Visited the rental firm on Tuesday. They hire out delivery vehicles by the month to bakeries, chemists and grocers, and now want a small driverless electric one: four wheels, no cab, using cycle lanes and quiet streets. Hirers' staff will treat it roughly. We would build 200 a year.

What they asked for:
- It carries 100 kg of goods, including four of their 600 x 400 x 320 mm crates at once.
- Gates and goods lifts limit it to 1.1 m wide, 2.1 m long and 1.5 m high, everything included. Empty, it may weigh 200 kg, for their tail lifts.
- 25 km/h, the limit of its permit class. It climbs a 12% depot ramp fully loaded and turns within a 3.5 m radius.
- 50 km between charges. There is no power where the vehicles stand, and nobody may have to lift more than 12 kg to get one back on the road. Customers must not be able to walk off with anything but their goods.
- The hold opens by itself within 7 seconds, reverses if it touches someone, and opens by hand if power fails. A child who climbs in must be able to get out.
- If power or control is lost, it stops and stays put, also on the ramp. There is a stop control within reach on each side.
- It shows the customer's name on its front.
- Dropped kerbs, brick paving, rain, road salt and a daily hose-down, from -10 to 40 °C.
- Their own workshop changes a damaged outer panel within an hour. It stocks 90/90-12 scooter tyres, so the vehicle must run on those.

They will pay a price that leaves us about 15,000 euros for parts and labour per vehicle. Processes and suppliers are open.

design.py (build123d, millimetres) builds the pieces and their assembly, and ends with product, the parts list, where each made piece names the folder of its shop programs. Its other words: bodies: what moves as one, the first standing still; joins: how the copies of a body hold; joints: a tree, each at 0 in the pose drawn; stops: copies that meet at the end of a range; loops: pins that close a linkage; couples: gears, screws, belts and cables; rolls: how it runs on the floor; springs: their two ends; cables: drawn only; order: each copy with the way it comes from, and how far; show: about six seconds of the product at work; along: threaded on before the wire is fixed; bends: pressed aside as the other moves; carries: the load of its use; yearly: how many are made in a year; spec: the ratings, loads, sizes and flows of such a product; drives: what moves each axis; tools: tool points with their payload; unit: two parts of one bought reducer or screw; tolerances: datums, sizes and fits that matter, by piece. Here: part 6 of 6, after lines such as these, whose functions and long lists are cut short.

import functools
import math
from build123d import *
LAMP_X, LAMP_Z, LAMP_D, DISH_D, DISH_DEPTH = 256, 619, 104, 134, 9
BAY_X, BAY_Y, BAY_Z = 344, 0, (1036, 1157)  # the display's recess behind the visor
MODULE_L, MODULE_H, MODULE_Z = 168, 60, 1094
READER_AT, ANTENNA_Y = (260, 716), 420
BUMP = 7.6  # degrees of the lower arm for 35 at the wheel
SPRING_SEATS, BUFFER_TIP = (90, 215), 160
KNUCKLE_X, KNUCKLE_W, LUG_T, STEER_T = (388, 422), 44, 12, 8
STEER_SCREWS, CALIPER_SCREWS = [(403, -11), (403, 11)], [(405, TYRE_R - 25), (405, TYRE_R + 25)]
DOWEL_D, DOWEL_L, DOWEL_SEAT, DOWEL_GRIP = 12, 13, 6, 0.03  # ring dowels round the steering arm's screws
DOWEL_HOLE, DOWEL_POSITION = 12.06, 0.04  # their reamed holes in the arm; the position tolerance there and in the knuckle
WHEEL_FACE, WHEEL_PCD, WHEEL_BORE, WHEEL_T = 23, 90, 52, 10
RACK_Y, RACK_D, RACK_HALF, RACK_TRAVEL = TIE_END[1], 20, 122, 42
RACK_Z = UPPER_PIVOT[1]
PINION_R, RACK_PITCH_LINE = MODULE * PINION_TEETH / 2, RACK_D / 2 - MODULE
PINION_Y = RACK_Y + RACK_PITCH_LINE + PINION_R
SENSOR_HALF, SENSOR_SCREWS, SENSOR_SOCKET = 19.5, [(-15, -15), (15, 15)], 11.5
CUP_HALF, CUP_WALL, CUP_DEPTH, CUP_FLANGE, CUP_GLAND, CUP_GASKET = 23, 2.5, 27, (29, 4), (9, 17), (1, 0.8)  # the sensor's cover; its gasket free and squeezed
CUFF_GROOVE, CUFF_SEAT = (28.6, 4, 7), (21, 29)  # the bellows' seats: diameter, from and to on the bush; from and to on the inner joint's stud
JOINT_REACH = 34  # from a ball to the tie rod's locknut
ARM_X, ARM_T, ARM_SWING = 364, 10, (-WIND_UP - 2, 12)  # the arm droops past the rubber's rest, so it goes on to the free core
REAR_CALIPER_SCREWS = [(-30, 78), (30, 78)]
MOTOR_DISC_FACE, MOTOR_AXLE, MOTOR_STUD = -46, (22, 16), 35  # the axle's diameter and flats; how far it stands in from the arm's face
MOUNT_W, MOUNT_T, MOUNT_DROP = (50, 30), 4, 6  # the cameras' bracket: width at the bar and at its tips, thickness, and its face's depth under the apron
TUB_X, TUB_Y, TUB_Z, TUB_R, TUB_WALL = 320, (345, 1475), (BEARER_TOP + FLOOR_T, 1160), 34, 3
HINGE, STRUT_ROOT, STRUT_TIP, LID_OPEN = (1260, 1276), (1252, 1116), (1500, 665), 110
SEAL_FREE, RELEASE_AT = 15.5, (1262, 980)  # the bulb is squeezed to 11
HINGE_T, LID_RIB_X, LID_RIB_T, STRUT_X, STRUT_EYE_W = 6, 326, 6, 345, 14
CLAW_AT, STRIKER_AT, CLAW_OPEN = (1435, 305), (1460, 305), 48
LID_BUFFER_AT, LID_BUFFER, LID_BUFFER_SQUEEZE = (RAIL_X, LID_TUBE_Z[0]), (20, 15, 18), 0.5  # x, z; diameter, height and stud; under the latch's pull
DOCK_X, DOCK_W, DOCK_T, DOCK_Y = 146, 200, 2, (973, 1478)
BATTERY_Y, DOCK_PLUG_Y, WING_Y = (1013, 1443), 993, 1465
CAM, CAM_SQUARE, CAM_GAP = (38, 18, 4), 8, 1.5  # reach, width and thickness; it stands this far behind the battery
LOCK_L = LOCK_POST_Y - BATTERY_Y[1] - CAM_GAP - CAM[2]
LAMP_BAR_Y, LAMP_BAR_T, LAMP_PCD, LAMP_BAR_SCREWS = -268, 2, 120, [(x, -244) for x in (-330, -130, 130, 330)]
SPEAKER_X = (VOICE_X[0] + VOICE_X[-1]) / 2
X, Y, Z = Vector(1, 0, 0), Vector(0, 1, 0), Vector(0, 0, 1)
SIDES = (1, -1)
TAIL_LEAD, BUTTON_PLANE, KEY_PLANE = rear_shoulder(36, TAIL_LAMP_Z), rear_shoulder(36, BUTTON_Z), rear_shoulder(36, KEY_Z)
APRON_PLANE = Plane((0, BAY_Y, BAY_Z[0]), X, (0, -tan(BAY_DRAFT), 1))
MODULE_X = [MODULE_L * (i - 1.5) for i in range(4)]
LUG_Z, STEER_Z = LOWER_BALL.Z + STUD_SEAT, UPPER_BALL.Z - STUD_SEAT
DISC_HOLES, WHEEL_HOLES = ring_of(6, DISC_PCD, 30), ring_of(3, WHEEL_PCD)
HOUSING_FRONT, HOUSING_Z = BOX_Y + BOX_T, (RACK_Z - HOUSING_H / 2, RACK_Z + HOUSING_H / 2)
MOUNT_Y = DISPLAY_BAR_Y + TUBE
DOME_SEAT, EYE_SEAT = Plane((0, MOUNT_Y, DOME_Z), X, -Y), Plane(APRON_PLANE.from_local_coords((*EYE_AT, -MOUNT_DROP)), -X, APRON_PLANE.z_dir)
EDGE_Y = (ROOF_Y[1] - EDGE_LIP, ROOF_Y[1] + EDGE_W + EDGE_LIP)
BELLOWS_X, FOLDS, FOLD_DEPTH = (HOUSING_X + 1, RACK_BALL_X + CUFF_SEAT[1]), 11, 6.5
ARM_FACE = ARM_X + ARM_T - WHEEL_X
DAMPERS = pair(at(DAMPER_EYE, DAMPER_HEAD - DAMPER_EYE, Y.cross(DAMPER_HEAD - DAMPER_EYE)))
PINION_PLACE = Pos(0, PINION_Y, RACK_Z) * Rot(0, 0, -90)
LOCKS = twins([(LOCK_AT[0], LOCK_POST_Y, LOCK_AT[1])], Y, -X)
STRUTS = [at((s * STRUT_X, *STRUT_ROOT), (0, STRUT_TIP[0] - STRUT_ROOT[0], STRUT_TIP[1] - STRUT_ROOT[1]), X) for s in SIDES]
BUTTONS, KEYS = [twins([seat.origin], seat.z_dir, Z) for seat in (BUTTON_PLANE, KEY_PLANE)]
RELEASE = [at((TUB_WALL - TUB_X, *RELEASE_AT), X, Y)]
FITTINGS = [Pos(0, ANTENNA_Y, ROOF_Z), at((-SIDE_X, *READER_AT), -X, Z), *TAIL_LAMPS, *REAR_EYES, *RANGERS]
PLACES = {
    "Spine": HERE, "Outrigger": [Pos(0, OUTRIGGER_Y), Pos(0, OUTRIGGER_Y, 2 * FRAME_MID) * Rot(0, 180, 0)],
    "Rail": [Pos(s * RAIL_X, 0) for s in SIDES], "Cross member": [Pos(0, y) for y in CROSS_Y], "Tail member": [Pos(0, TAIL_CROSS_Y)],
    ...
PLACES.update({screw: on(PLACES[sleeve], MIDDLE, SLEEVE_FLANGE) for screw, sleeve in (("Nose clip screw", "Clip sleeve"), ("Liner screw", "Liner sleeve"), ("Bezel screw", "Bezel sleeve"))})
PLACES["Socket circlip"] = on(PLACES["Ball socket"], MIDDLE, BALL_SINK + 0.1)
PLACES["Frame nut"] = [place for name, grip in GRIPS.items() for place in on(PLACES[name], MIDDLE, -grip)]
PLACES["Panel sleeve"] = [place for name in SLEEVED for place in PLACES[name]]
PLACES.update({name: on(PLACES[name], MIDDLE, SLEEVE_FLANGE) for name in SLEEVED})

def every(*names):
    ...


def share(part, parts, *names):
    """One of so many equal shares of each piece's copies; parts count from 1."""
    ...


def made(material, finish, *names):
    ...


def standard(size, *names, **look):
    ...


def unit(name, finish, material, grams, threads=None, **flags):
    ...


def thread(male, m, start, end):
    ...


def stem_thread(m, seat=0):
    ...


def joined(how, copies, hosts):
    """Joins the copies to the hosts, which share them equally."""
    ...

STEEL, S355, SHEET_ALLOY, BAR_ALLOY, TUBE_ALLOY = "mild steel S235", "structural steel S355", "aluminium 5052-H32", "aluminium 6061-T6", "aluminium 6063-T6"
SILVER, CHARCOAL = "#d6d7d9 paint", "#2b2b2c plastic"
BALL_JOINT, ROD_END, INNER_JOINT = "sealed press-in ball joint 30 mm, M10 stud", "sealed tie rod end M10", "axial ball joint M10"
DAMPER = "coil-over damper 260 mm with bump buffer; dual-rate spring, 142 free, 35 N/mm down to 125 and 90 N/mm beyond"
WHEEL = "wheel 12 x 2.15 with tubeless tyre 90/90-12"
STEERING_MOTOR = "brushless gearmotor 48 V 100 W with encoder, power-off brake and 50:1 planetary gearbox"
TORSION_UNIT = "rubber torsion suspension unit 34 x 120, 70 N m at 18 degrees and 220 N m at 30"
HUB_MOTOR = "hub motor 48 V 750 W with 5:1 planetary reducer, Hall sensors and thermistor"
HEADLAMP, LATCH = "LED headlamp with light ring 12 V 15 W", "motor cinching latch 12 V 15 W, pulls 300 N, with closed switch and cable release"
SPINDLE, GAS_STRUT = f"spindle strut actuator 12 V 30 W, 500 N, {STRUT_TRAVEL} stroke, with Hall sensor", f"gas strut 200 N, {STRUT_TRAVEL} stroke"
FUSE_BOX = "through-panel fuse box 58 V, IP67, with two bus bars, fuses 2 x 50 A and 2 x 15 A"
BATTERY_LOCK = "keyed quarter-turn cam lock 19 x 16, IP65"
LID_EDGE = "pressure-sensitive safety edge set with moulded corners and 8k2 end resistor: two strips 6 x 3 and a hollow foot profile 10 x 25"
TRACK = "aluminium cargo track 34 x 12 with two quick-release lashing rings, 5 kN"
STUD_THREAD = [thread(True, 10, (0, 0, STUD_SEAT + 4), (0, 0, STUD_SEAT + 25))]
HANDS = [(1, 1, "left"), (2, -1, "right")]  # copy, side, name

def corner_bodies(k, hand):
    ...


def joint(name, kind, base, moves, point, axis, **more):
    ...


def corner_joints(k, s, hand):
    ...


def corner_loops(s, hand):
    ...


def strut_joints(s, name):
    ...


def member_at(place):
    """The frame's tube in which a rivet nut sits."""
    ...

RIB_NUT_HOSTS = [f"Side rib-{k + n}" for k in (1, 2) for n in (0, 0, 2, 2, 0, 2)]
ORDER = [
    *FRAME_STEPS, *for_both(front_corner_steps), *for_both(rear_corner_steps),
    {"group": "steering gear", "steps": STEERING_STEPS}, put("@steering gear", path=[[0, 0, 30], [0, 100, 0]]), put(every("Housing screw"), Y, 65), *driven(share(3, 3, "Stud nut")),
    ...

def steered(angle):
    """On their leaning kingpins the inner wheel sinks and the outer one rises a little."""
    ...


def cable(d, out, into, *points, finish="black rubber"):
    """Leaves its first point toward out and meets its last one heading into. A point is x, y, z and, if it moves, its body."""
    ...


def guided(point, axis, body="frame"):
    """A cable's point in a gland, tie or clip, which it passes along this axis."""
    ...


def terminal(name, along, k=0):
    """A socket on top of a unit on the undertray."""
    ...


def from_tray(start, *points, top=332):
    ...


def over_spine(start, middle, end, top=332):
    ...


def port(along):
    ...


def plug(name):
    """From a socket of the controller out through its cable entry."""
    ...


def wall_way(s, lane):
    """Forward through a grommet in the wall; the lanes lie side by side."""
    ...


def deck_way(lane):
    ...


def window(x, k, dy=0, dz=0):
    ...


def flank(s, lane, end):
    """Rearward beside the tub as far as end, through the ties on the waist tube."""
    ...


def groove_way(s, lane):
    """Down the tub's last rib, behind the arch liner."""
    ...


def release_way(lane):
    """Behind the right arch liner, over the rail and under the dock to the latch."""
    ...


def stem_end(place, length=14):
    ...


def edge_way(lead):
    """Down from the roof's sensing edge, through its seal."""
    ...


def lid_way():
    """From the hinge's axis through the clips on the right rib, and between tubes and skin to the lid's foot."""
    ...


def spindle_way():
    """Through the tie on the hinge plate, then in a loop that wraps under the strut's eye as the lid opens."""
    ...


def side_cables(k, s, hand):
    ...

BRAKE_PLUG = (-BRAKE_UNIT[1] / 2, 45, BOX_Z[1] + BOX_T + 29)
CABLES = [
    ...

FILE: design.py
    cable(12, Z, Y, *from_tray(terminal("pack switch", 20), (75, 800, 325), window(0, 3), (-110, 895, 295), (-DOCK_X, DOCK_PLUG_Y - 15, 285), top=330), finish="orange plastic"),
    cable(12, Z, -Z, terminal("pack switch", 0), (150, 592, 284), terminal("fuse box", 60), finish="orange plastic"),
    cable(10, Z, -Z, terminal("fuse box", -28), (150, 474, 305), terminal("contactor", -4), finish="orange plastic"),
    cable(10, Z, -Z, terminal("fuse box", -12), (150, 491, 305), terminal("contactor", 14), finish="orange plastic"),
    cable(10, Z, -Z, terminal("fuse box", 30), (222, 588, 288), (222, 655, 310), (172, 696, 292), terminal("inverter", -65), finish="orange plastic"),
    cable(10, Z, -Z, *over_spine(terminal("fuse box", 6), window(0, 1), terminal("inverter", -65, 1), 340), finish="orange plastic"),
    cable(7, Z, -Z, *over_spine(terminal("fuse box", -60), window(0, 0, -12), terminal("steering driver", 35), 340), finish="orange plastic"),
    cable(7, Z, -Z, *over_spine(terminal("fuse box", -45), window(0, 0, 0, 12), terminal("converter", 45), 336), finish="orange plastic"),
    cable(8, Z, X, *from_tray(terminal("steering driver", -35), *wall_way(-1, 0)), (-80, 205, 360), (-65, 150, 455), (-20, PINION_Y, HOUSING_Z[1] + 137), finish="orange plastic"),
    cable(6, Z, -Z, *from_tray(terminal("converter", -25), *wall_way(-1, 2), top=340), (-112, 238, 360), *deck_way(2), (-175, 255, 600), *plug("Supply")[::-1]),
    cable(5, Z, -Z, *from_tray(terminal("converter", -38), *wall_way(-1, 1)), (-100, 238, 370), *deck_way(0), (-40, 225, 610), (150, 190, 635), port(70)),
    cable(5, Z, X, *from_tray(terminal("converter", -51), *wall_way(-1, 3), top=324), (-125, 180, 400), (-110, 70, 435), (BRAKE_PLUG[0], BRAKE_PLUG[1] + 12, BRAKE_PLUG[2])),
    cable(6, Z, -Z, terminal("converter", 20), (-145, 578, 295), terminal("backup battery", 0)),
    cable(4, Z, -Z, *from_tray(terminal("contactor", -20), *wall_way(1, 0), top=342), (40, 240, 400), (-90, 228, 470), *deck_way(4), (-150, 240, 595), *plug("Contactor")[::-1]),
    cable(4, Z, KEY_PLANE.z_dir, *from_tray(terminal("pack switch", -36), (250, 760, 300), (260, 1000, 284)), (260, 1330, 284), (261, 1380, 280), (274, 1412, 276), (296, 1418, 292), *groove_way(1, 1)[::-1],
          (384, 1390, 780), (376, 1405, 985), stem_end(KEYS[0], 34)),
    cable(3, -Z, -Z, *[(0, PINION_Y + y, HOUSING_Z[0] - drop) for y, drop in ((SENSOR_SOCKET, 1.6), *[(CUP_HALF + out, CUP_GASKET[1] + CUP_GLAND[1]) for out in (-4.5, 2, 12)])],
          (-25, 222, 330), (-100, 235, 450), *deck_way(3), (-165, 248, 590), *plug("Steering angle")[::-1]),
    cable(4, Z, -Z, *plug("Computer CAN"), (-50, -60, 595), (150, 30, 635), port(-45)),
    cable(4, Z, X, *plug("Drives CAN"), (-180, -50, 620), (-135, 120, 640), (-108, 240, 600), *deck_way(1)[::-1], (-120, 180, 470), (-105, 60, 450), (*BRAKE_PLUG[:2], BRAKE_PLUG[2] + 14)),
    cable(4, Z, X, *from_tray(terminal("steering driver", -5), *wall_way(-1, 4), top=342), (-115, 190, 380), (-115, 60, 425), (BRAKE_PLUG[0], BRAKE_PLUG[1] - 12, BRAKE_PLUG[2])),
    cable(4, Z, -Z, terminal("steering driver", 10), (-125, 520, 275), (-135, 700, 285), terminal("inverter", -20, 1)),
    cable(4, Z, -Z, *over_spine(terminal("inverter", 0, 1), window(0, 2), terminal("inverter", 0), 342)),
    cable(4, Z, -Z, terminal("inverter", -20), (130, 700, 300), (118, 590, 305), terminal("pack switch", -20)),
    cable(3, Z, Z, *plug("Pinch strips"), (-250, 262, 650), *flank(-1, 3, 1000), (-345, 1070, 740), (-345, 1130, 1200), (-310, 1230, 1285), (-305, EDGE_Y[0] - 8, 1288), *edge_way(0)[::-1]),
    cable(3, -Z, -Z, *edge_way(1), (-248, 1312, 1282), (-254, 1274, 1276), guided((-285, *HINGE), X), *lid_way()),
    *side_cables(*HANDS[0]), *side_cables(*HANDS[1]),
    cable(5, Z, -Y, *plug("Display"), (-180, -60, 660), (-240, 70, 1000), (MODULE_X[0] - 4, 10, MODULE_Z)),
    *[cable(5, Y, -Y, (a + 4, 10, MODULE_Z), ((a + b) / 2, 60, MODULE_Z), (b - 4, 10, MODULE_Z)) for a, b in zip(MODULE_X, MODULE_X[1:])],
    cable(3, Z, -Y, port(-20), (150, 110, 800), (30, 110, 1105), stem_end(DOME_SEAT.location)),
    cable(3, Z, APRON_PLANE.z_dir, port(-33), (150, 40, 720), (20, -125, 930), stem_end(EYE_SEAT.location)),
    cable(4, Z, -Y, port(-80), (170, -30, 630), (70, -180, LAMP_Z), (SPEAKER_X, LAMP_BAR_Y, LAMP_Z)),
    cable(5, Z, Z, port(30), (170, 230, 800), (60, 290, 1150), (10, 390, 1235), stem_end(PLACES["Antenna"][0])),
    cable(4, Z, -X, *plug("Card reader"), (-200, -70, 610), (-330, 120, 690), (-420, 250, READER_AT[1]), stem_end(FITTINGS[1])),
    cable(5, -X, Y, stem_end(RELEASE[0]), (-356, RELEASE_AT[0] + 2, RELEASE_AT[1] - 30), (-352, 1285, 860), *release_way(0)),
    cable(5, -Plane(KEYS[1]).z_dir, Y, stem_end(KEYS[1], 34), (-376, 1405, 985), (-380, 1395, 800), *release_way(1)),
    cable(5, Z, -Plane(STRUTS[0]).y_dir, *plug("Spindle"), (200, 260, 660), *flank(1, 3, 1000), (345, 1070, 740), *spindle_way()),
    cable(4, Z, Y, *plug("Latch"), (-60, 300, 560), (-25, 318, 480), (-22, 330, 340), (-22, 380, 328), (-22, 900, 328), (-20, 1300, 310), (-8, CLAW_AT[0] - 32, 285))]

product = {
    "name": "Autonomous delivery vehicle",
    "yearly": 200,
    "pieces": {
        **made(STEEL, "black paint", "Spine", "Outrigger", "Rail", "Cross member", "Tail member", "Bulkhead", "Damper tower", "Box plate", "Shear web", "Nose bracket", "Latch bracket"),
        **made(S355, "black paint", "Axle pad", "Stop pin", "Lower arm", "Upper arm", "Pivot sleeve", "Joint eye", "Damper lug", "Steering arm", "Trailing arm", "Arm clamp", "Lock post"),
        **made("stainless steel 303", "stainless steel", "Pivot pin"),
        **made(BAR_ALLOY, "#1c1c1e anodised", "Knuckle", "Hub"),
        **made("alloy steel 42CrMo4", "zinc steel", "Stub axle"),
        **made(S355, "zinc steel", "Bearing spacer"),
        **made("stainless steel 420", "stainless steel", "Brake disc"),
        **made(BAR_ALLOY, "aluminium", "Rack housing", "Magnet holder"),
        **made("acetal (POM)", "white plastic", "Rack bush"),
        **made("steel C45", "blackened steel", "Rack", "Pinion"),
        **made("free-cutting steel 11SMnPb30", "black paint", "Tie rod"),
        **made("FR4", "green plastic", "Sensor board", "Controller board"),
        **made(SHEET_ALLOY, "black paint", "Undertray", "Splash tray", "Deck", "Lamp bar", "Side rib"),
        **made(SHEET_ALLOY, "aluminium", "Floor bearer", "Dock", "Controller tray", "Controller cover", "Cage foot", "Leg gusset", "Tub stay", "Sill packer", "Hinge plate", "Display gusset", "Bezel tab", "Camera bracket", "Panel cleat", "Lid rib", "Lid liner"),
        **made(TUBE_ALLOY, "aluminium", "Hoop", "Post", "Belt tube", "Waist tube", "Cross tube", "Lid tube"),
        **made(SHEET_ALLOY, SILVER, "Front sill"),
        **made("plywood", "plywood", "Floor"),
        **made("HDPE", "grey plastic", "Tub"),
        **made("ASA", SILVER, "Front panel", "Left side", "Right side", "Roof", "Lid skin"),
        **made("ASA", CHARCOAL, "Nose", "Left skirt", "Right skirt", "Bumper"),
        **made("ABS", CHARCOAL, "Nose pad", "Battery keeper", "Left arch liner", "Right arch liner"),
        **made("PC", "clear", "Visor"),
        **made("ASA", "#1c1c1e plastic", "Display bezel"),
        **made("PA12", "#48484a plastic", "Left pod", "Right pod", "Left arch clip", "Right arch clip", "Left nose clip", "Right nose clip", "Panel hook"),
        **made("PA12", "#48484a plastic", "Left tail pod", "Right tail pod", "Sensor cover"),
        **made("foam", "black rubber", "Controller gasket", "Roof gasket"),  # closed-cell EPDM, self-adhesive
        **made("rubber EPDM", "black rubber", "Sensor gasket"),
        **made("steel C45", "zinc steel", "Hinge sleeve", "Strut sleeve"),
        "Pivot bush": unit("flanged polymer plain bearing 14 x 16 x 21", "black plastic", "PA6", 2),
        "Hinge bush": unit("flanged polymer plain bearing 12 x 14 x 7", "black plastic", "PA6", 1),
        "Socket circlip": unit("circlip DIN 471 30 x 1.5", "blackened steel", "spring steel", 3.3, flexible=True),
        "Pinion circlip": unit("circlip DIN 471 20 x 1.2", "blackened steel", "spring steel", 1.3),
        "Bellows tie": unit("cable tie 4.8 x 150", "black plastic", "PA6", 1),
        "Outer bellows tie": unit("cable tie 4.8 x 100", "black plastic", "PA6", 1),
        "Cable tie": unit("push-mount cable tie for a 6.5 hole", "black plastic", "PA6", 2),
        "Hose tie": unit("push-mount cable tie for a 6.5 hole in 3 mm plate", "black plastic", "PA6", 2),
        "Ball socket": unit(BALL_JOINT, "blackened steel", "steel", 75),
        "Ball stud": unit(BALL_JOINT, "blackened steel", "steel", 45, STUD_THREAD),
        "Rod end": unit(ROD_END, "blackened steel", "steel", 105, [thread(True, 10, (24, 0, 0), (JOINT_REACH + 23, 0, 0))]),
        "Rod end stud": unit(ROD_END, "blackened steel", "steel", 45, STUD_THREAD),
        "Inner joint socket": unit(INNER_JOINT, "steel", "steel", 80, [thread(True, 10, (0, 0, -12), (0, 0, -26))]),
        "Inner joint stud": unit(INNER_JOINT, "steel", "steel", 52, [thread(True, 10, (0, 0, CUFF_SEAT[1] + 2), (0, 0, JOINT_REACH + 23))]),
        "Bellows": unit("steering rack bellows 30/10 x 112, 70 to 160 long", "black rubber", "rubber CR", 28),
        "Damper body": unit(DAMPER, "black paint", "steel", 330),
        "Damper rod": unit(DAMPER, "steel", "steel", 190),
        "Damper buffer": unit(DAMPER, "black rubber", "rubber NR", 28),
        "Damper spring": unit(DAMPER, "black paint", "spring steel", 400),
        "Grease cap": unit("snap-in hub cap 42", "black plastic", "PP", 7),
        "Front caliper": unit("hydraulic two-piston brake caliper for a 180 disc, with pads", "black paint", "aluminium", 380),
        "Rear caliper": unit("hydraulic brake caliper for a 180 disc with spring-applied parking brake, 12 V 10 W release and towing screw", "black paint", "aluminium", 750, [thread(False, 8, (*p, ARM_FACE), (*p, ARM_FACE + 12)) for p in REAR_CALIPER_SCREWS]),
        "Rim": unit(WHEEL, "black paint", "aluminium", 1900),
        "Tyre": unit(WHEEL, "black rubber", "rubber NR", 2300),
        "Steering motor": unit(STEERING_MOTOR, "black paint", "aluminium", 1700),
        "Steering motor shaft": unit(STEERING_MOTOR, "steel", "steel", 70),
        "Torsion housing": unit(TORSION_UNIT, "black paint", "steel", 900),
        "Torsion core": unit(TORSION_UNIT, "aluminium", "aluminium", 420),
        "Torsion cord": unit(TORSION_UNIT, "black rubber", "rubber NR", 25),
        "Stop buffer": unit("polyurethane buffer ring 25 x 46 x 24, 90 Shore A", "black rubber", "TPU", 34),
        "Ring dowel": unit("hardened ring dowel 12 m6 x 8.4 x 13", "steel", "steel", 6),
        "Panel sleeve": unit("flanged spacer sleeve M6, 11 x 3, flange 20 x 1", "blackened steel", "steel", 4),
        "Roof sleeve": unit("flanged spacer sleeve M6, 11 x 6, flange 20 x 1", "blackened steel", "steel", 5),
        "Clip sleeve": unit("flanged spacer sleeve M6, 11 x 12, flange 20 x 1", "blackened steel", "steel", 8),
        "Motor cable tie": unit("push-mount cable tie for a 6.5 hole in 3.5 mm plate", "black plastic", "PA6", 2),
        "Spindle lead tie": unit("push-mount cable tie for a 6.5 hole in 6 mm plate", "black plastic", "PA6", 2),
        "Lid lead clip": unit("self-adhesive cable clip for a 3 mm lead", "black plastic", "PA6", 0.5),
        "Liner sleeve": unit("flanged spacer sleeve M6, 11 x 1.5, flange 20 x 1", "blackened steel", "steel", 3),
        "Bezel sleeve": unit("flanged spacer sleeve M6, 11 x 5, flange 20 x 1", "blackened steel", "steel", 5),
        "Bezel washer": unit("EPDM sponge washer 11 x 20 x 4", "black rubber", "foam", 0.3),
        "Floor sleeve": unit("flanged spacer sleeve M6, 11 x 12, flange 28 x 7", "aluminium", "aluminium", 13),
        "Steering arm washer": unit("heavy washer DIN 7349, 8.4 x 21 x 4, hardened to 300 HV", "blackened steel", "steel", 9),
        "Gasket spacer": unit("spacer ring 4.3 x 8 x 2", "aluminium", "aluminium", 0.2),
        "Sealing washer": unit("bonded sealing washer M4, 9 x 1.5", "zinc steel", "steel", 0.5),
        "Motor stator": unit(HUB_MOTOR, "copper", "steel", 1900, [thread(True, 16, (0, 0, ARM_FACE - ARM_T + 1), (0, 0, ARM_FACE - MOTOR_STUD))]),
        "Motor rotor": unit(HUB_MOTOR, "steel", "steel", 750),
        "Motor shell": unit(HUB_MOTOR, "black paint", "aluminium", 1750, [thread(False, 5, (*p, MOTOR_DISC_FACE), (*p, MOTOR_DISC_FACE + 11)) for p in DISC_HOLES]
                         + [thread(False, 10, (*p, WHEEL_FACE), (*p, WHEEL_FACE - 15.5)) for p in WHEEL_HOLES]),
        "Motor bearing inner ring": unit(HUB_MOTOR, "steel", "steel", 22),
        "Motor bearing outer ring": unit(HUB_MOTOR, "steel", "steel", 47),
        "Inverter": unit("motor inverter 48 V 45 A, CAN", "aluminium", "aluminium", 800),
        "Converter": unit("DC-DC converter 48 V to 12 V 25 A, outputs fused 15, 7.5 and 7.5 A", "aluminium", "aluminium", 520),
        "Steering driver": unit("servo driver 48 V 10 A, CAN", "aluminium", "aluminium", 240),
        "Fuse box": unit(FUSE_BOX, "black plastic", "PA6-GF30 V0", 330),
        "Fuse box lid": unit(FUSE_BOX, "black plastic", "PA6-GF30 V0", 30),
        "Pack switch": unit("two-channel battery switch 48 V 2 x 60 A with ideal diodes, precharge, key input and CAN", "aluminium", "aluminium", 320),
        "Backup battery": unit("LiFePO4 buffer battery 12 V 2.5 Ah, 25 A, with charger, protection board, thermistor and shut-off timer", "black plastic", "PC-ABS V0", 390),
        "Contactor": unit("main contactor 48 V 150 A with precharge, coil 12 V 3 W", "black plastic", "PA6-GF30 V0", 380),
        "Brake actuator": unit("electric tandem master cylinder 12 V 60 W, 60 bar, front and rear circuits, rear pressure limiter, CAN", "black paint", "aluminium", 1200),
        "Computer": unit("fanless perception computer 12 V 40 W with modem and inertial sensor", "dark grey paint", "aluminium", 1400),
        "Battery": unit("lithium battery 48 V 1.4 kWh with protection board, 60 A fuse, thermistor and CAN", "dark grey paint", "aluminium", 9000),
        "Dock plug": unit("keyed blind-mate battery connector 60 A with floating contacts, pilot and CAN pins, sealed to IP67 when mated", "orange plastic", "PBT-GF30 V0", 90),
        "Wing screw": unit("wing screw DIN 316 M6 x 16", "stainless steel", "stainless steel 304", 14, [thread(True, 6, (0, 0, 0), (0, 0, -16))]),
        "Battery lock": unit(BATTERY_LOCK, "chrome", "zinc", 24, [thread(True, 19, (0, 0, 0), (0, 0, 0.5 - LOCK_L))]),
        "Battery lock plug": unit(BATTERY_LOCK, "chrome", "zinc", 17, [thread(False, 5, (0, 0, 0.3 - LOCK_L - CAM[2]), (0, 0, 10 - LOCK_L - CAM[2]))]),
        "Lock cam": unit("straight lock cam 38 x 18 x 4 for an 8 mm square", "zinc steel", "steel", 23),
        "Lock nut": unit("cam lock nut M19 x 1", "zinc steel", "steel", 4, [thread(False, 19, (0, 0, 0), (0, 0, 4))]),
        "Lid buffer": unit("rubber buffer 20 x 15, 70 Shore A, 200 N/mm, with an M6 x 18 stud", "black rubber", "rubber NR", 12, [thread(True, 6, (0, 0, 0), (0, 0, -LID_BUFFER[2]))]),
        "Lid seal": unit("edge trim with soft sponge bulb, 5 N per 100 mm when shut, joined to a ring", "black rubber", "foam", 420),
        "Lid handle": unit("bridge handle, 120 centres", "black plastic", "PA6-GF30", 45),
        "Cargo track": unit(TRACK, "aluminium", "aluminium", 730),
        "Lashing ring": unit(TRACK, "zinc steel", "steel", 60),
        "Side bead": unit("polyurethane adhesive, bead 6 x 3, 3.2 m", "black rubber", "TPU", 70),
        "Lid bead": unit("polyurethane adhesive, bead 6 x 3, 1.1 m", "black rubber", "TPU", 24),
        "Hoop seal": unit("self-adhesive EPDM foam tape 9 x 4", "black rubber", "foam", 12),
        "Pinch strip": unit(LID_EDGE, "black rubber", "TPE", 25),
        "Foot edge": unit(LID_EDGE, "black rubber", "TPE", 110),
        "Weather lip": unit("self-adhesive EPDM sponge lip 6 x 7.5, 2 N per 100 mm when shut", "black rubber", "foam", 10),
        "Roof seal": unit("self-adhesive EPDM sponge profile 30 x 3 with a sealing lip", "black rubber", "foam", 50),
        "Roof edge": unit("self-adhesive pressure-sensitive edge 8 x 5, with a lead in and a lead out", "black rubber", "TPE", 35),
        "Grommet": unit("cable grommet 32/26", "black rubber", "rubber EPDM", 4),
        "Bearer grommet": unit("cable grommet 54/48", "black rubber", "rubber EPDM", 6),
        "Bearer gland": unit("split sealing grommet 54 for leads of 8 and 6, IP65", "black rubber", "rubber EPDM", 9),
        "Liner gland": unit("split sealing grommet 32 for leads of 8, 6 and 4, IP65", "black rubber", "rubber EPDM", 4),
        "Bearer plug": unit("blind grommet 54", "black rubber", "rubber EPDM", 9),
        "Tub plug": unit("blind grommet 22", "black rubber", "rubber EPDM", 3),
        "Sensor grommet": unit("sealing grommet 9/3, IP67", "black rubber", "rubber EPDM", 1),
        "Rear cable entry": unit("split cable entry 190 x 16, IP65, 12 leads", "black rubber", "rubber EPDM", 30),
        "Front cable entry": unit("split cable entry 190 x 16, IP65, 8 leads", "black rubber", "rubber EPDM", 30),
        "Headlamp": unit(HEADLAMP, "black paint", "aluminium", 330),
        "Headlamp ring": unit(HEADLAMP, "white plastic", "PC", 12),
        "Headlamp optic": unit(HEADLAMP, "white plastic", "PC", 4),
        "Headlamp lens": unit(HEADLAMP, "clear", "PC", 18),
        "Speaker": unit("waterproof speaker with amplifier 12 V 10 W", "black plastic", "ABS", 240),
        "Display module": unit("LED matrix module, 4 mm pitch, 12 V 6 W", "#2c2c2e plastic", "PC", 95, [thread(False, 3, (x, 0, 0), (x, 0, 8)) for x in (-65, 65)]),
        "Dome camera": unit("wide-angle dome camera 12 V 2 W", "black plastic", "aluminium", 60, stem_thread(12, BAY_Y - MOUNT_Y)),
        "Front camera": unit("front camera 12 V 2 W", "black plastic", "aluminium", 24, stem_thread(12, -MOUNT_DROP)),
        "Pod camera": unit("barrel camera 14 mm, 12 V 1 W", "black plastic", "aluminium", 10),
        "Marker lamp": unit("amber LED marker lamp 40 mm, 12 V 1 W", "#f08a14 plastic", "acrylic", 18),
        "Antenna": unit("GNSS and cellular puck antenna", "#38383a plastic", "ASA", 190, stem_thread(16)),
        "Rear camera": unit("rear camera, 190 degrees, IP67, 12 V 2 W", "black plastic", "ASA", 40, stem_thread(16)),
        "Ranger": unit("ultrasonic parking sensor, 0.15 to 2.5 m, IP67, 12 V 0.5 W", "black plastic", "PBT-GF30", 15, stem_thread(16)),
        "Card reader": unit("NFC card reader 12 V 1 W", "#48484a plastic", "PC", 70, stem_thread(16)),
        "Tail lamp": unit("LED tail, stop and turn lamp with reflector 12 V 3 W", "red plastic", "acrylic", 90, stem_thread(16)),
        "Stop button": unit("emergency stop switch 22 mm, two NC contacts 24 V 10 A", "red plastic", "PA6", 55, stem_thread(22)),
        "Key release": unit("key barrel 22 mm with Bowden cable", "blackened steel", "zinc", 110, stem_thread(22)),
        "Main switch": unit("key switch 22 mm, IP67, 60 V 1 A", "blackened steel", "zinc", 70, stem_thread(22)),
        "Inside release": unit("luminous pull handle with Bowden cable", "#d8e6a0 plastic", "PA6", 45, stem_thread(12)),
        "Button nut": unit("ring nut M22 x 1.5", "black plastic", "PA6", 3, [thread(False, 22, (0, 0, 0), (0, 0, 7))]),
        "Spindle strut": unit(SPINDLE, "black plastic", "steel", 620),
        "Spindle strut rod": unit(SPINDLE, "steel", "steel", 190),
        "Gas strut": unit(GAS_STRUT, "black paint", "steel", 230),
        "Gas strut rod": unit(GAS_STRUT, "steel", "steel", 150),
        "Latch": unit(LATCH, "black plastic", "PA6-GF30", 240),
        "Latch claw": unit(LATCH, "zinc steel", "steel", 45),
        "Striker": unit("latch striker, 7 mm pin", "zinc steel", "steel", 75),
        "Foot nut": unit("rivet nut M8, small head", "zinc steel", "steel", 5, [thread(False, 8, (0, 0, 0), (0, 0, -16))]),
        "Frame nut": unit("rivet nut M6, small head", "zinc steel", "steel", 3, [thread(False, 6, (0, 0, 0), (0, 0, -12))]),
        "Bumper nut": unit("rivet nut M6, small head", "zinc steel", "steel", 3, [thread(False, 6, (0, 0, 0), (0, 0, -12))]),
        "Cage nut": unit("rivet nut M6, small head", "zinc steel", "steel", 3, [thread(False, 6, (0, 0, 0), (0, 0, -12))]),
        "Belt nut": unit("rivet nut M6, small head", "zinc steel", "steel", 3, [thread(False, 6, (0, 0, 0), (0, 0, -12))]),
        "Striker nut": unit("rivet nut M6, small head", "zinc steel", "steel", 3, [thread(False, 6, (0, 0, 0), (0, 0, -12))]),
        "Handle nut": unit("rivet nut M6, small head", "zinc steel", "steel", 3, [thread(False, 6, (0, 0, 0), (0, 0, -12))]),
        "Tail pod nut": unit("slotted rivet nut M6 for plastics, small head", "zinc steel", "steel", 3, [thread(False, 6, (0, 0, 0), (0, 0, -12))]),

        "Strut nut": unit("self-clinching nut M8", "zinc steel", "steel", 4, [thread(False, 8, (0, 0, -0.9), (0, 0, 5.5))]),
        **standard("BEARING 6804", "Pinion bearing inner ring", "Pinion bearing outer ring"),
        **standard("BEARING 6004", "Bearing inner ring", "Bearing outer ring"),  # 2RS, with clearance C3
        **standard("CLINCH M6", "Housing nut", "Nose nut", "Dock nut", "Bearer nut", "Rib nut", "Cover nut", "Latch nut", "Bezel nut"),
        **standard("CLINCH M4", "Brake unit nut", "Undertray nut", "Plug nut", "Deck nut", "Lamp nut", "Controller cover nut"),
        **standard("MAGNET 6x2.5", "Magnet"),
        **standard("ISO4026 M5x8", "Bush screw"),
        **standard("ISO4026 M4x5", "Set screw"),
        **standard("ISO7089 M8", "Lid washer"),
        **standard("ISO7089 M16", "Motor washer", "Stub axle washer"),
        **standard("ISO4762 M8x20", "Pivot screw", "Rear caliper screw"),
        **standard("ISO4762 M8x35", "Steering arm screw"),
        **standard("ISO4762 M10x65", "Arm bolt"),
        **standard("ISO4762 M6x20", "Front caliper screw"),
        **standard("ISO4762 M6x60", "Housing screw"),
        **standard("ISO4762 M5x12", "Motor screw"),
        **standard("ISO7380 M5x12", "Disc screw"),
        **standard("ISO7380 M5x8", "Cam screw"),
        **standard("ISO7380 M6x16", "Striker screw", "Roof screw", "Latch screw"),
        **standard("ISO7380 M6x16", "Bezel screw", finish="blackened steel"),
        **standard("ISO7380 M6x10", "Cleat screw"),
        **standard("ISO7380 M3x8", "Sensor screw", "Display screw", "Board screw"),
        **standard("ISO7380 M3x10", "Sensor cover screw"),
        **standard("STANDOFF M3x8", "Standoff"),
        **standard("ISO7380 M4x10", "Unit screw", "Brake actuator screw", "Plug screw", "Deck unit screw", "Controller cover screw", "Lamp screw"),
        **standard("ISO7380 M6x12", "Panel screw", "Nose screw", "Bumper screw", "Undertray screw", "Splash tray screw", "Tail pod screw", "Dock screw", "Bearer screw", "Rib screw", "Wall screw", "Deck screw", "Liner screw"),
        **standard("ISO7380 M6x20", "Nose clip screw"),
        **standard("ISO7380 M6x25", "Handle screw"),
        **standard("ISO7380 M6x30", "Floor screw"),
        **standard("ISO4017 M8x45", "Damper bolt", finish="blackened steel"),
        **standard("ISO4017 M10x25", "Wheel bolt", finish="blackened steel"),
        **standard("ISO4017 M8x25", "Axle bolt", "Foot bolt", finish="blackened steel"),
        **standard("ISO4017 M8x55", "Hinge bolt", finish="blackened steel"),
        **standard("ISO4017 M8x40", "Strut bolt", finish="blackened steel"),
        **standard("TAPPING 4.8x13", "Clip screw", finish="blackened steel"),
        **standard("ISO7040 M8", "Damper nut", "Axle nut", "Lid nut", finish="blackened steel"),
        **standard("ISO7040 M10", "Stud nut", "Arm nut", finish="blackened steel"),
        **standard("ISO10511 M16x1.5", "Stub axle nut", "Hub nut", "Motor nut", finish="blackened steel"),
        **standard("ISO4035 M6", "Buffer nut"),
        **standard("ISO4035 M10", "Tie rod nut", finish="blackened steel"),
        **standard("ISO4035 M12", "Camera nut", "Release nut"),
        **standard("ISO4035 M16x1.5", "Fitting nut"),
    },
    "bodies": {
        "frame": ["Spine-1"], **corner_bodies(1, "left"), **corner_bodies(2, "right"),
        "rack": every("Rack", "Inner joint socket"), "pinion": every("Pinion", "Steering motor shaft", "Magnet", "Magnet holder", "Set screw", "Pinion bearing inner ring", "Pinion circlip"),
        "lid": [*every("Lid skin", "Lid rib", "Lid tube", "Lid liner", "Hinge bush", "Striker", "Striker nut", "Striker screw", "Strut nut", "Lid bead", "Lid handle", "Handle nut", "Handle screw",
                       "Pinch strip", "Foot edge", "Lid lead clip"),
                *share(2, 2, "Strut bolt", "Strut sleeve"), *share(3, 3, "Lid washer")],
        "spindle": ["Spindle strut-1"], "spindle rod": ["Spindle strut rod-1"], "gas strut": ["Gas strut-1"], "gas strut rod": ["Gas strut rod-1"], "claw": ["Latch claw-1"]},
    "joins": [
        # MIG on the steel, TIG on the aluminium
        *joined("weld", [*every("Bulkhead", "Damper tower", "Shear web", "Outrigger"), "Cross member-1"], "Spine-1"),
        *[[plate, bulkhead, "weld"] for plate in every("Box plate", "Shear web") for bulkhead in every("Bulkhead")], ["Nose bracket-1", "Bulkhead-2", "weld"], *joined("weld", every("Damper tower"), "Box plate-1"),
        *[[f"Rail-{k}", other, "weld"] for k in (1, 2) for other in (f"Outrigger-{k}", *every("Cross member", "Tail member"), f"Axle pad-{k}", f"Stop pin-{k}")],
        *[[copy, arm, "weld"] for n, arm in enumerate(every("Lower arm", "Upper arm"), 1) for copy in (f"Pivot sleeve-{n}", f"Joint eye-{n}")], *joined("weld", every("Damper lug"), every("Lower arm")),
        *[[f"Hoop-{k}", other, "weld"] for k in (1, 2) for other in (f"Post-{k}", f"Belt tube-{k}", f"Cage foot-{k + 2}", f"Hinge plate-{k}", f"Waist tube-{k}", f"Display gusset-{k}", *every("Cross tube")[:-1], f"Sill packer-{k}", f"Leg gusset-{k}")],
        *joined("weld", every("Sill packer"), "Front sill-1"), *joined("weld", every("Leg gusset"), every("Cage foot")[2:]), *joined("weld", every("Tub stay"), every("Waist tube")),
        *[[f"Post-{k}", other, "weld"] for k in (1, 2) for other in (f"Belt tube-{k}", f"Waist tube-{k}", f"Cage foot-{k}")], *joined("weld", every("Display gusset"), "Cross tube-4"),
        *joined("weld", every("Arm clamp"), every("Trailing arm")), *joined("clamp", every("Arm clamp"), every("Torsion core")),
        ["Latch bracket-1", "Tail member-1", "weld"], *joined("weld", every("Lock post"), every("Rail")),
        ["Camera bracket-1", "Cross tube-4", "weld"], *joined("weld", every("Bezel tab"), every("Display gusset")),
        *[[rib, tube, "weld"] for rib in every("Lid rib") for tube in every("Lid tube")],
        *joined("press", every("Pivot bush"), every("Pivot sleeve")), *joined("press", every("Ball socket"), every("Joint eye")),
        *joined("press", every("Bearing outer ring"), every("Hub")), ["Pinion bearing outer ring-1", "Rack housing-1", "press"],
        *joined("press", every("Rack bush"), "Rack housing-1"), *joined("press", every("Hinge bush"), every("Lid rib")),
        *joined("press", every("Housing nut"), "Bulkhead-1"), *joined("press", every("Brake unit nut"), "Box plate-1"), *joined("press", every("Nose nut"), "Nose bracket-1"),
        *joined("press", every("Undertray nut"), "Undertray-1"), *joined("press", every("Deck nut"), "Deck-1"), *joined("press", every("Lamp nut"), "Lamp bar-1"),
        *joined("press", every("Plug nut"), every("Dock")), *joined("press", every("Dock nut"), every("Dock")), *joined("press", every("Bearer nut"), ["Floor bearer-2", "Floor bearer-1"]),
        *joined("press", every("Rib nut"), RIB_NUT_HOSTS), *joined("press", every("Cover nut"), "Deck-1"), *joined("press", every("Strut nut"), every("Lid rib")),
        *joined("press", every("Ring dowel"), every("Knuckle")), *joined("press", every("Stop buffer"), every("Stop pin")), *joined("press", every("Standoff", "Controller cover nut"), "Controller tray-1"),
        *joined("press", every("Latch nut"), "Latch bracket-1"), *joined("press", every("Bezel nut"), every("Bezel tab")),
        *joined("crimp", every("Tail pod nut"), every("Left side", "Right side")),
        *[[nut, member_at(place), "crimp"] for name in ("Frame nut", "Foot nut", "Bumper nut") for nut, place in zip(every(name), PLACES[name])],
        *joined("crimp", every("Cage nut"), every("Cross tube")), *joined("crimp", every("Belt nut"), every("Belt tube")), *joined("crimp", every("Striker nut", "Handle nut"), "Lid tube-1"),
        *joined("snap", every("Grommet"), "Deck-1"), *joined("snap", every("Bearer grommet"), "Floor bearer-3"),
        *joined("snap", every("Bearer gland"), every("Floor bearer")[:2]), *joined("snap", every("Liner gland"), every("Left arch liner", "Right arch liner")),
        *joined("snap", every("Bearer plug"), every("Floor bearer")[:2]), *joined("snap", every("Tub plug"), "Tub-1"), ["Sensor grommet-1", "Sensor cover-1", "snap"],
        *joined("snap", every("Rear cable entry", "Front cable entry"), "Controller tray-1"), ["Fuse box lid-1", "Fuse box-1", "snap"],
        *joined("snap", every("Cable tie"), every("Waist tube")), *joined("snap", every("Hose tie"), "Box plate-1"), *joined("snap", every("Grease cap"), every("Hub")),
        *joined("snap", every("Motor cable tie"), every("Rail")), ["Spindle lead tie-1", "Hinge plate-1", "snap"], *joined("snap", every("Socket circlip"), every("Ball socket")), ["Pinion circlip-1", "Pinion-1", "snap"],
        ["Lid seal-1", "Tub-1", "press"], *joined("press", every("Bellows"), every("Rack bush")),
        *joined("tie", every("Bellows tie"), every("Bellows")),
        # The thick beads let the plastic grow along the aluminium
        *joined("glue", every("Panel hook", "Panel cleat"), "Front panel-1"), *joined("glue", every("Left side", "Right side"), every("Side bead")), *joined("glue", every("Left skirt", "Right skirt"), every("Side bead")),
        *[join for name in ("Side bead", "Hoop seal", "Weather lip") for join in joined("glue", every(name), every("Hoop"))],
        *joined("glue", every("Pinch strip", "Foot edge"), "Lid skin-1"), *joined("glue", every("Lid lead clip"), "Lid rib-2"),
        *joined("glue", every("Roof gasket"), every("Cross tube")[:-1]), ["Roof seal-1", "Roof-1", "glue"], ["Roof edge-1", "Roof-1", "glue"], ["Roof edge-1", "Roof seal-1", "glue"], ["Controller gasket-1", "Controller tray-1", "glue"],
        ["Visor-1", "Front panel-1", "glue"], *joined("glue", every("Lid bead"), "Lid skin-1"), *joined("glue", every("Lid bead"), every("Lid rib")), *joined("glue", every("Lid rib", "Lid tube"), "Lid liner-1"),
        *joined("glue", every("Left pod", "Right pod"), every("Left side", "Right side")), *[join for name in ("Pod camera", "Marker lamp") for join in joined("glue", every(name), every("Left pod", "Right pod"))],
        *joined("glue", every("Left arch clip", "Right arch clip"), every("Left skirt", "Right skirt")), *joined("glue", every("Left nose clip", "Right nose clip"), "Nose-1"),
        *[join for name in ("Headlamp lens", "Headlamp ring", "Headlamp optic") for join in joined("glue", every(name), every("Headlamp"))],  # sealed as sold
        *joined("glue", every("Left arch liner", "Right arch liner"), every("Left skirt", "Right skirt")), *joined("glue", every("Nose pad"), "Front sill-1"), *joined("glue", every("Battery keeper"), "Floor-1"),
        ["Magnet holder-1", "Pinion-1", "glue"], ["Magnet-1", "Magnet holder-1", "glue"]],  # the magnet is magnetised across its diameter
    "joints": [
        joint("steering", "hinge", "frame", "pinion", PINION_PLACE.position, Z, range=[-math.degrees(RACK_TRAVEL / PINION_R), math.degrees(RACK_TRAVEL / PINION_R)]),
        joint("rack", "slide", "frame", "rack", (0, RACK_Y, RACK_Z), X),
        *corner_joints(*HANDS[0]), *corner_joints(*HANDS[1]),
        joint("latch", "hinge", "frame", "claw", (0, *CLAW_AT), X, range=[0, CLAW_OPEN]),
        joint("lid", "hinge", "frame", "lid", (0, *HINGE), X, range=[0, LID_OPEN], after={"latch": CLAW_OPEN}),
        *[joint(f"{hand} battery lock", "hinge", "frame", f"{hand} lock cam", LOCKS[k - 1].position, -s * Y, range=[0, 90], holds_by=share(k, 2, "Battery lock", "Battery lock plug")) for k, s, hand in HANDS],
        *strut_joints(1, "spindle"), *strut_joints(-1, "gas strut")],
    "loops": [*corner_loops(1, "left"), *corner_loops(-1, "right"),
              *[{"between": [f"{name} rod", "lid"], "at": [s * STRUT_X, *STRUT_TIP], "axis": [1, 0, 0]} for s, name in ((1, "spindle"), (-1, "gas strut"))]],
    "couples": [{"follows": "rack", "drive": "steering", "ratio": math.radians(PINION_R), "between": ["Rack-1", "Pinion-1"]},
                *[{"follows": f"{hand} rotor", "drive": f"{hand} drive", "ratio": -5, "between": [f"Motor rotor-{k}", f"Motor shell-{k}"], "unit": True} for k, _, hand in HANDS]],
    "stops": [*[{"joint": f"{hand} suspension", "at": end * BUMP, "between": [f"Damper body-{k}", f"Damper rod-{k}"]} for k, _, hand in HANDS for end in SIDES],
              *[{"joint": f"{hand} trailing arm", "at": end, "between": [f"Trailing arm-{k}", f"Stop buffer-{k}"]} for k, _, hand in HANDS for end in ARM_SWING],
              {"joint": "lid", "at": LID_OPEN, "between": ["Gas strut-1", "Gas strut rod-1"]}, *[{"joint": "lid", "at": 0, "between": ["Lid liner-1", buffer]} for buffer in every("Lid buffer")]],
    # as a tie rod swings, its bellows bends over the inner joint's socket
    "bends": [[f"{soft}-{k}", f"{other}-{k}"] for soft, other in (("Damper buffer", "Damper body"), ("Stop buffer", "Trailing arm"), ("Bellows", "Inner joint socket")) for k in (1, 2)],
    "springs": [*[{"copy": f"Damper spring-{k}", "from": [f"{hand} damper", list((DAMPERS[k - 1] * Pos(0, 0, SPRING_SEATS[0])).position)],
                   "to": [f"{hand} damper rod", list((DAMPERS[k - 1] * Pos(0, 0, SPRING_SEATS[1])).position)]} for k, _, hand in HANDS],
                *[{"copy": f"Bellows-{k}", "from": ["frame", [s * BELLOWS_X[0], RACK_Y, RACK_Z]], "to": [f"{hand} tie rod", [s * BELLOWS_X[1], RACK_Y, RACK_Z]]} for k, s, hand in HANDS]],
    "rolls": {"along": [0, -1, 0], "wheels": [["left front wheel", "Tyre-1"], ["right front wheel", "Tyre-2"], ["left drive", "Tyre-3"], ["right drive", "Tyre-4"]]},
    "drives": [
        *[{"joint": f"{hand} drive", "by": [f"Motor stator-{k}", f"Motor rotor-{k}"], "rated": 25, "peak": 60, "speed": 1710, "brake": True} for k, _, hand in HANDS],
        {"joint": "steering", "by": ["Steering motor-1", "Steering motor shaft-1"], "rated": 12, "peak": 24, "speed": 340, "brake": True},
        {"joint": "lid", "by": ["Spindle strut-1", "Spindle strut rod-1"], "rated": 42, "peak": 49, "speed": 23, "brake": True},  # on the shortest lever, 84 mm when shut: 500 N, and 580 N at the bridge's 3 A; the gas strut adds 17 N m
        {"joint": "latch", "by": ["Latch-1", "Latch claw-1"], "rated": 7.5, "peak": 10, "speed": 60}],
    "tools": [{"on": "Tub-1", "at": [0, sum(TUB_Y) / 2, TUB_Z[0] + TUB_WALL], "payload_kg": 100}],
    "tolerances": {name: {"features": [{"at": [x, y, z], "size": "H7", "position": DOWEL_POSITION} for x, y in STEER_SCREWS]}
                   for name, z in (("Knuckle", STEER_Z - STEER_T - DOWEL_SEAT / 2), ("Steering arm", 0))},
    "carries": [{"on": every("Cargo track"), "newtons": 1000}],
    # Rails
    #   48 V, 60 A from each battery, fused inside it, to its own channel of the pack switch; the batteries are charged off the vehicle
    #   the pack switch is off until the main switch's key is turned and a plug's pilot pin has made; it precharges, lets no pack feed the other or an empty dock,
    #     and opens a channel to braking current only where that pack reports, by CAN, a voltage within 1 V of the bar's
    #   48 V from the pack switch, on the first bus bar: the converter (15 A fuse) and the contactor
    #   48 V from the contactor, on the second bus bar: both inverters (45 A each, 50 A fuses) and the steering driver (10 A, 15 A fuse)
    #   12 V, 25 A from the converter: controller (12 A, 15 A fuse), computer (5 A, 7.5 A fuse), brake actuator (5 A, 7.5 A fuse);
    #     the backup battery carries this rail for a minute after the converter stops, then shuts off
    #   12 V from the controller: each socket has a resettable fuse that suits its 3 A contacts, and the two bridges limit their own current
    #   3.3 V, 0.5 A on the controller: its logic and, through a fuse each, the steering angle sensor and the spindle's Hall sensor
    # Drivers and inputs
    #   hub motors, with Hall sensors and thermistor: an inverter each, by the orange cable along the trailing arm
    #   steering motor, with encoder and brake: the steering driver; absolute angle: sensor board to the controller
    #   service brakes: the brake actuator, by two hoses to each axle's circuit; parking brakes and contactor: two switches of the controller
    #   lid spindle and latch: a bridge each on the controller, which reads their current and the sensing edges of roof, lid sides and lid foot, and reverses on a touch;
    #     the edges lie in one monitored loop, and nothing touches them when the lid is on its buffers, so they stay live while the latch cinches; the lid creeps through its last 5 degrees
    #   headlamps, markers and tail lamps: the controller's switches; display and card reader: its serial ports
    #   cameras, rangers, antenna and speaker: the computer
    #   a CAN bus links computer, controller, brake actuator, steering driver, inverters and pack switch; its two end units terminate it; the batteries' leads carry their pilot and CAN cores
    #   the two stop buttons lie in series on two channels, one of which carries the 12 V of contactor and parking brakes; either channel cuts the drives and both bridges
    #   on a stop or a lost heartbeat the steering's brake holds the wheels, the brake actuator brakes all four, and the parking brakes fall in
    #   without power, the key outside or the handle in the hold trips the latch by its Bowden cable, and the spindle's brake slips under a hand on the lid's handle
    "cables": CABLES,
    "order": ORDER,
    "show": [{"light": True, "seconds": 0.3}, {"move": {"roll": 700}, "seconds": 1.5}, {"move": steered(150), "seconds": 0.6}, {"move": steered(-150), "seconds": 0.9},
             {"move": steered(0), "seconds": 0.5}, {"move": {"latch": CLAW_OPEN}, "seconds": 0.6}, {"move": {"lid": LID_OPEN}, "seconds": 4.8}],
    "spec": {"size": [998, 1881, 1337], "grams": 150000, "volts": 48, "watts": 1800},
}
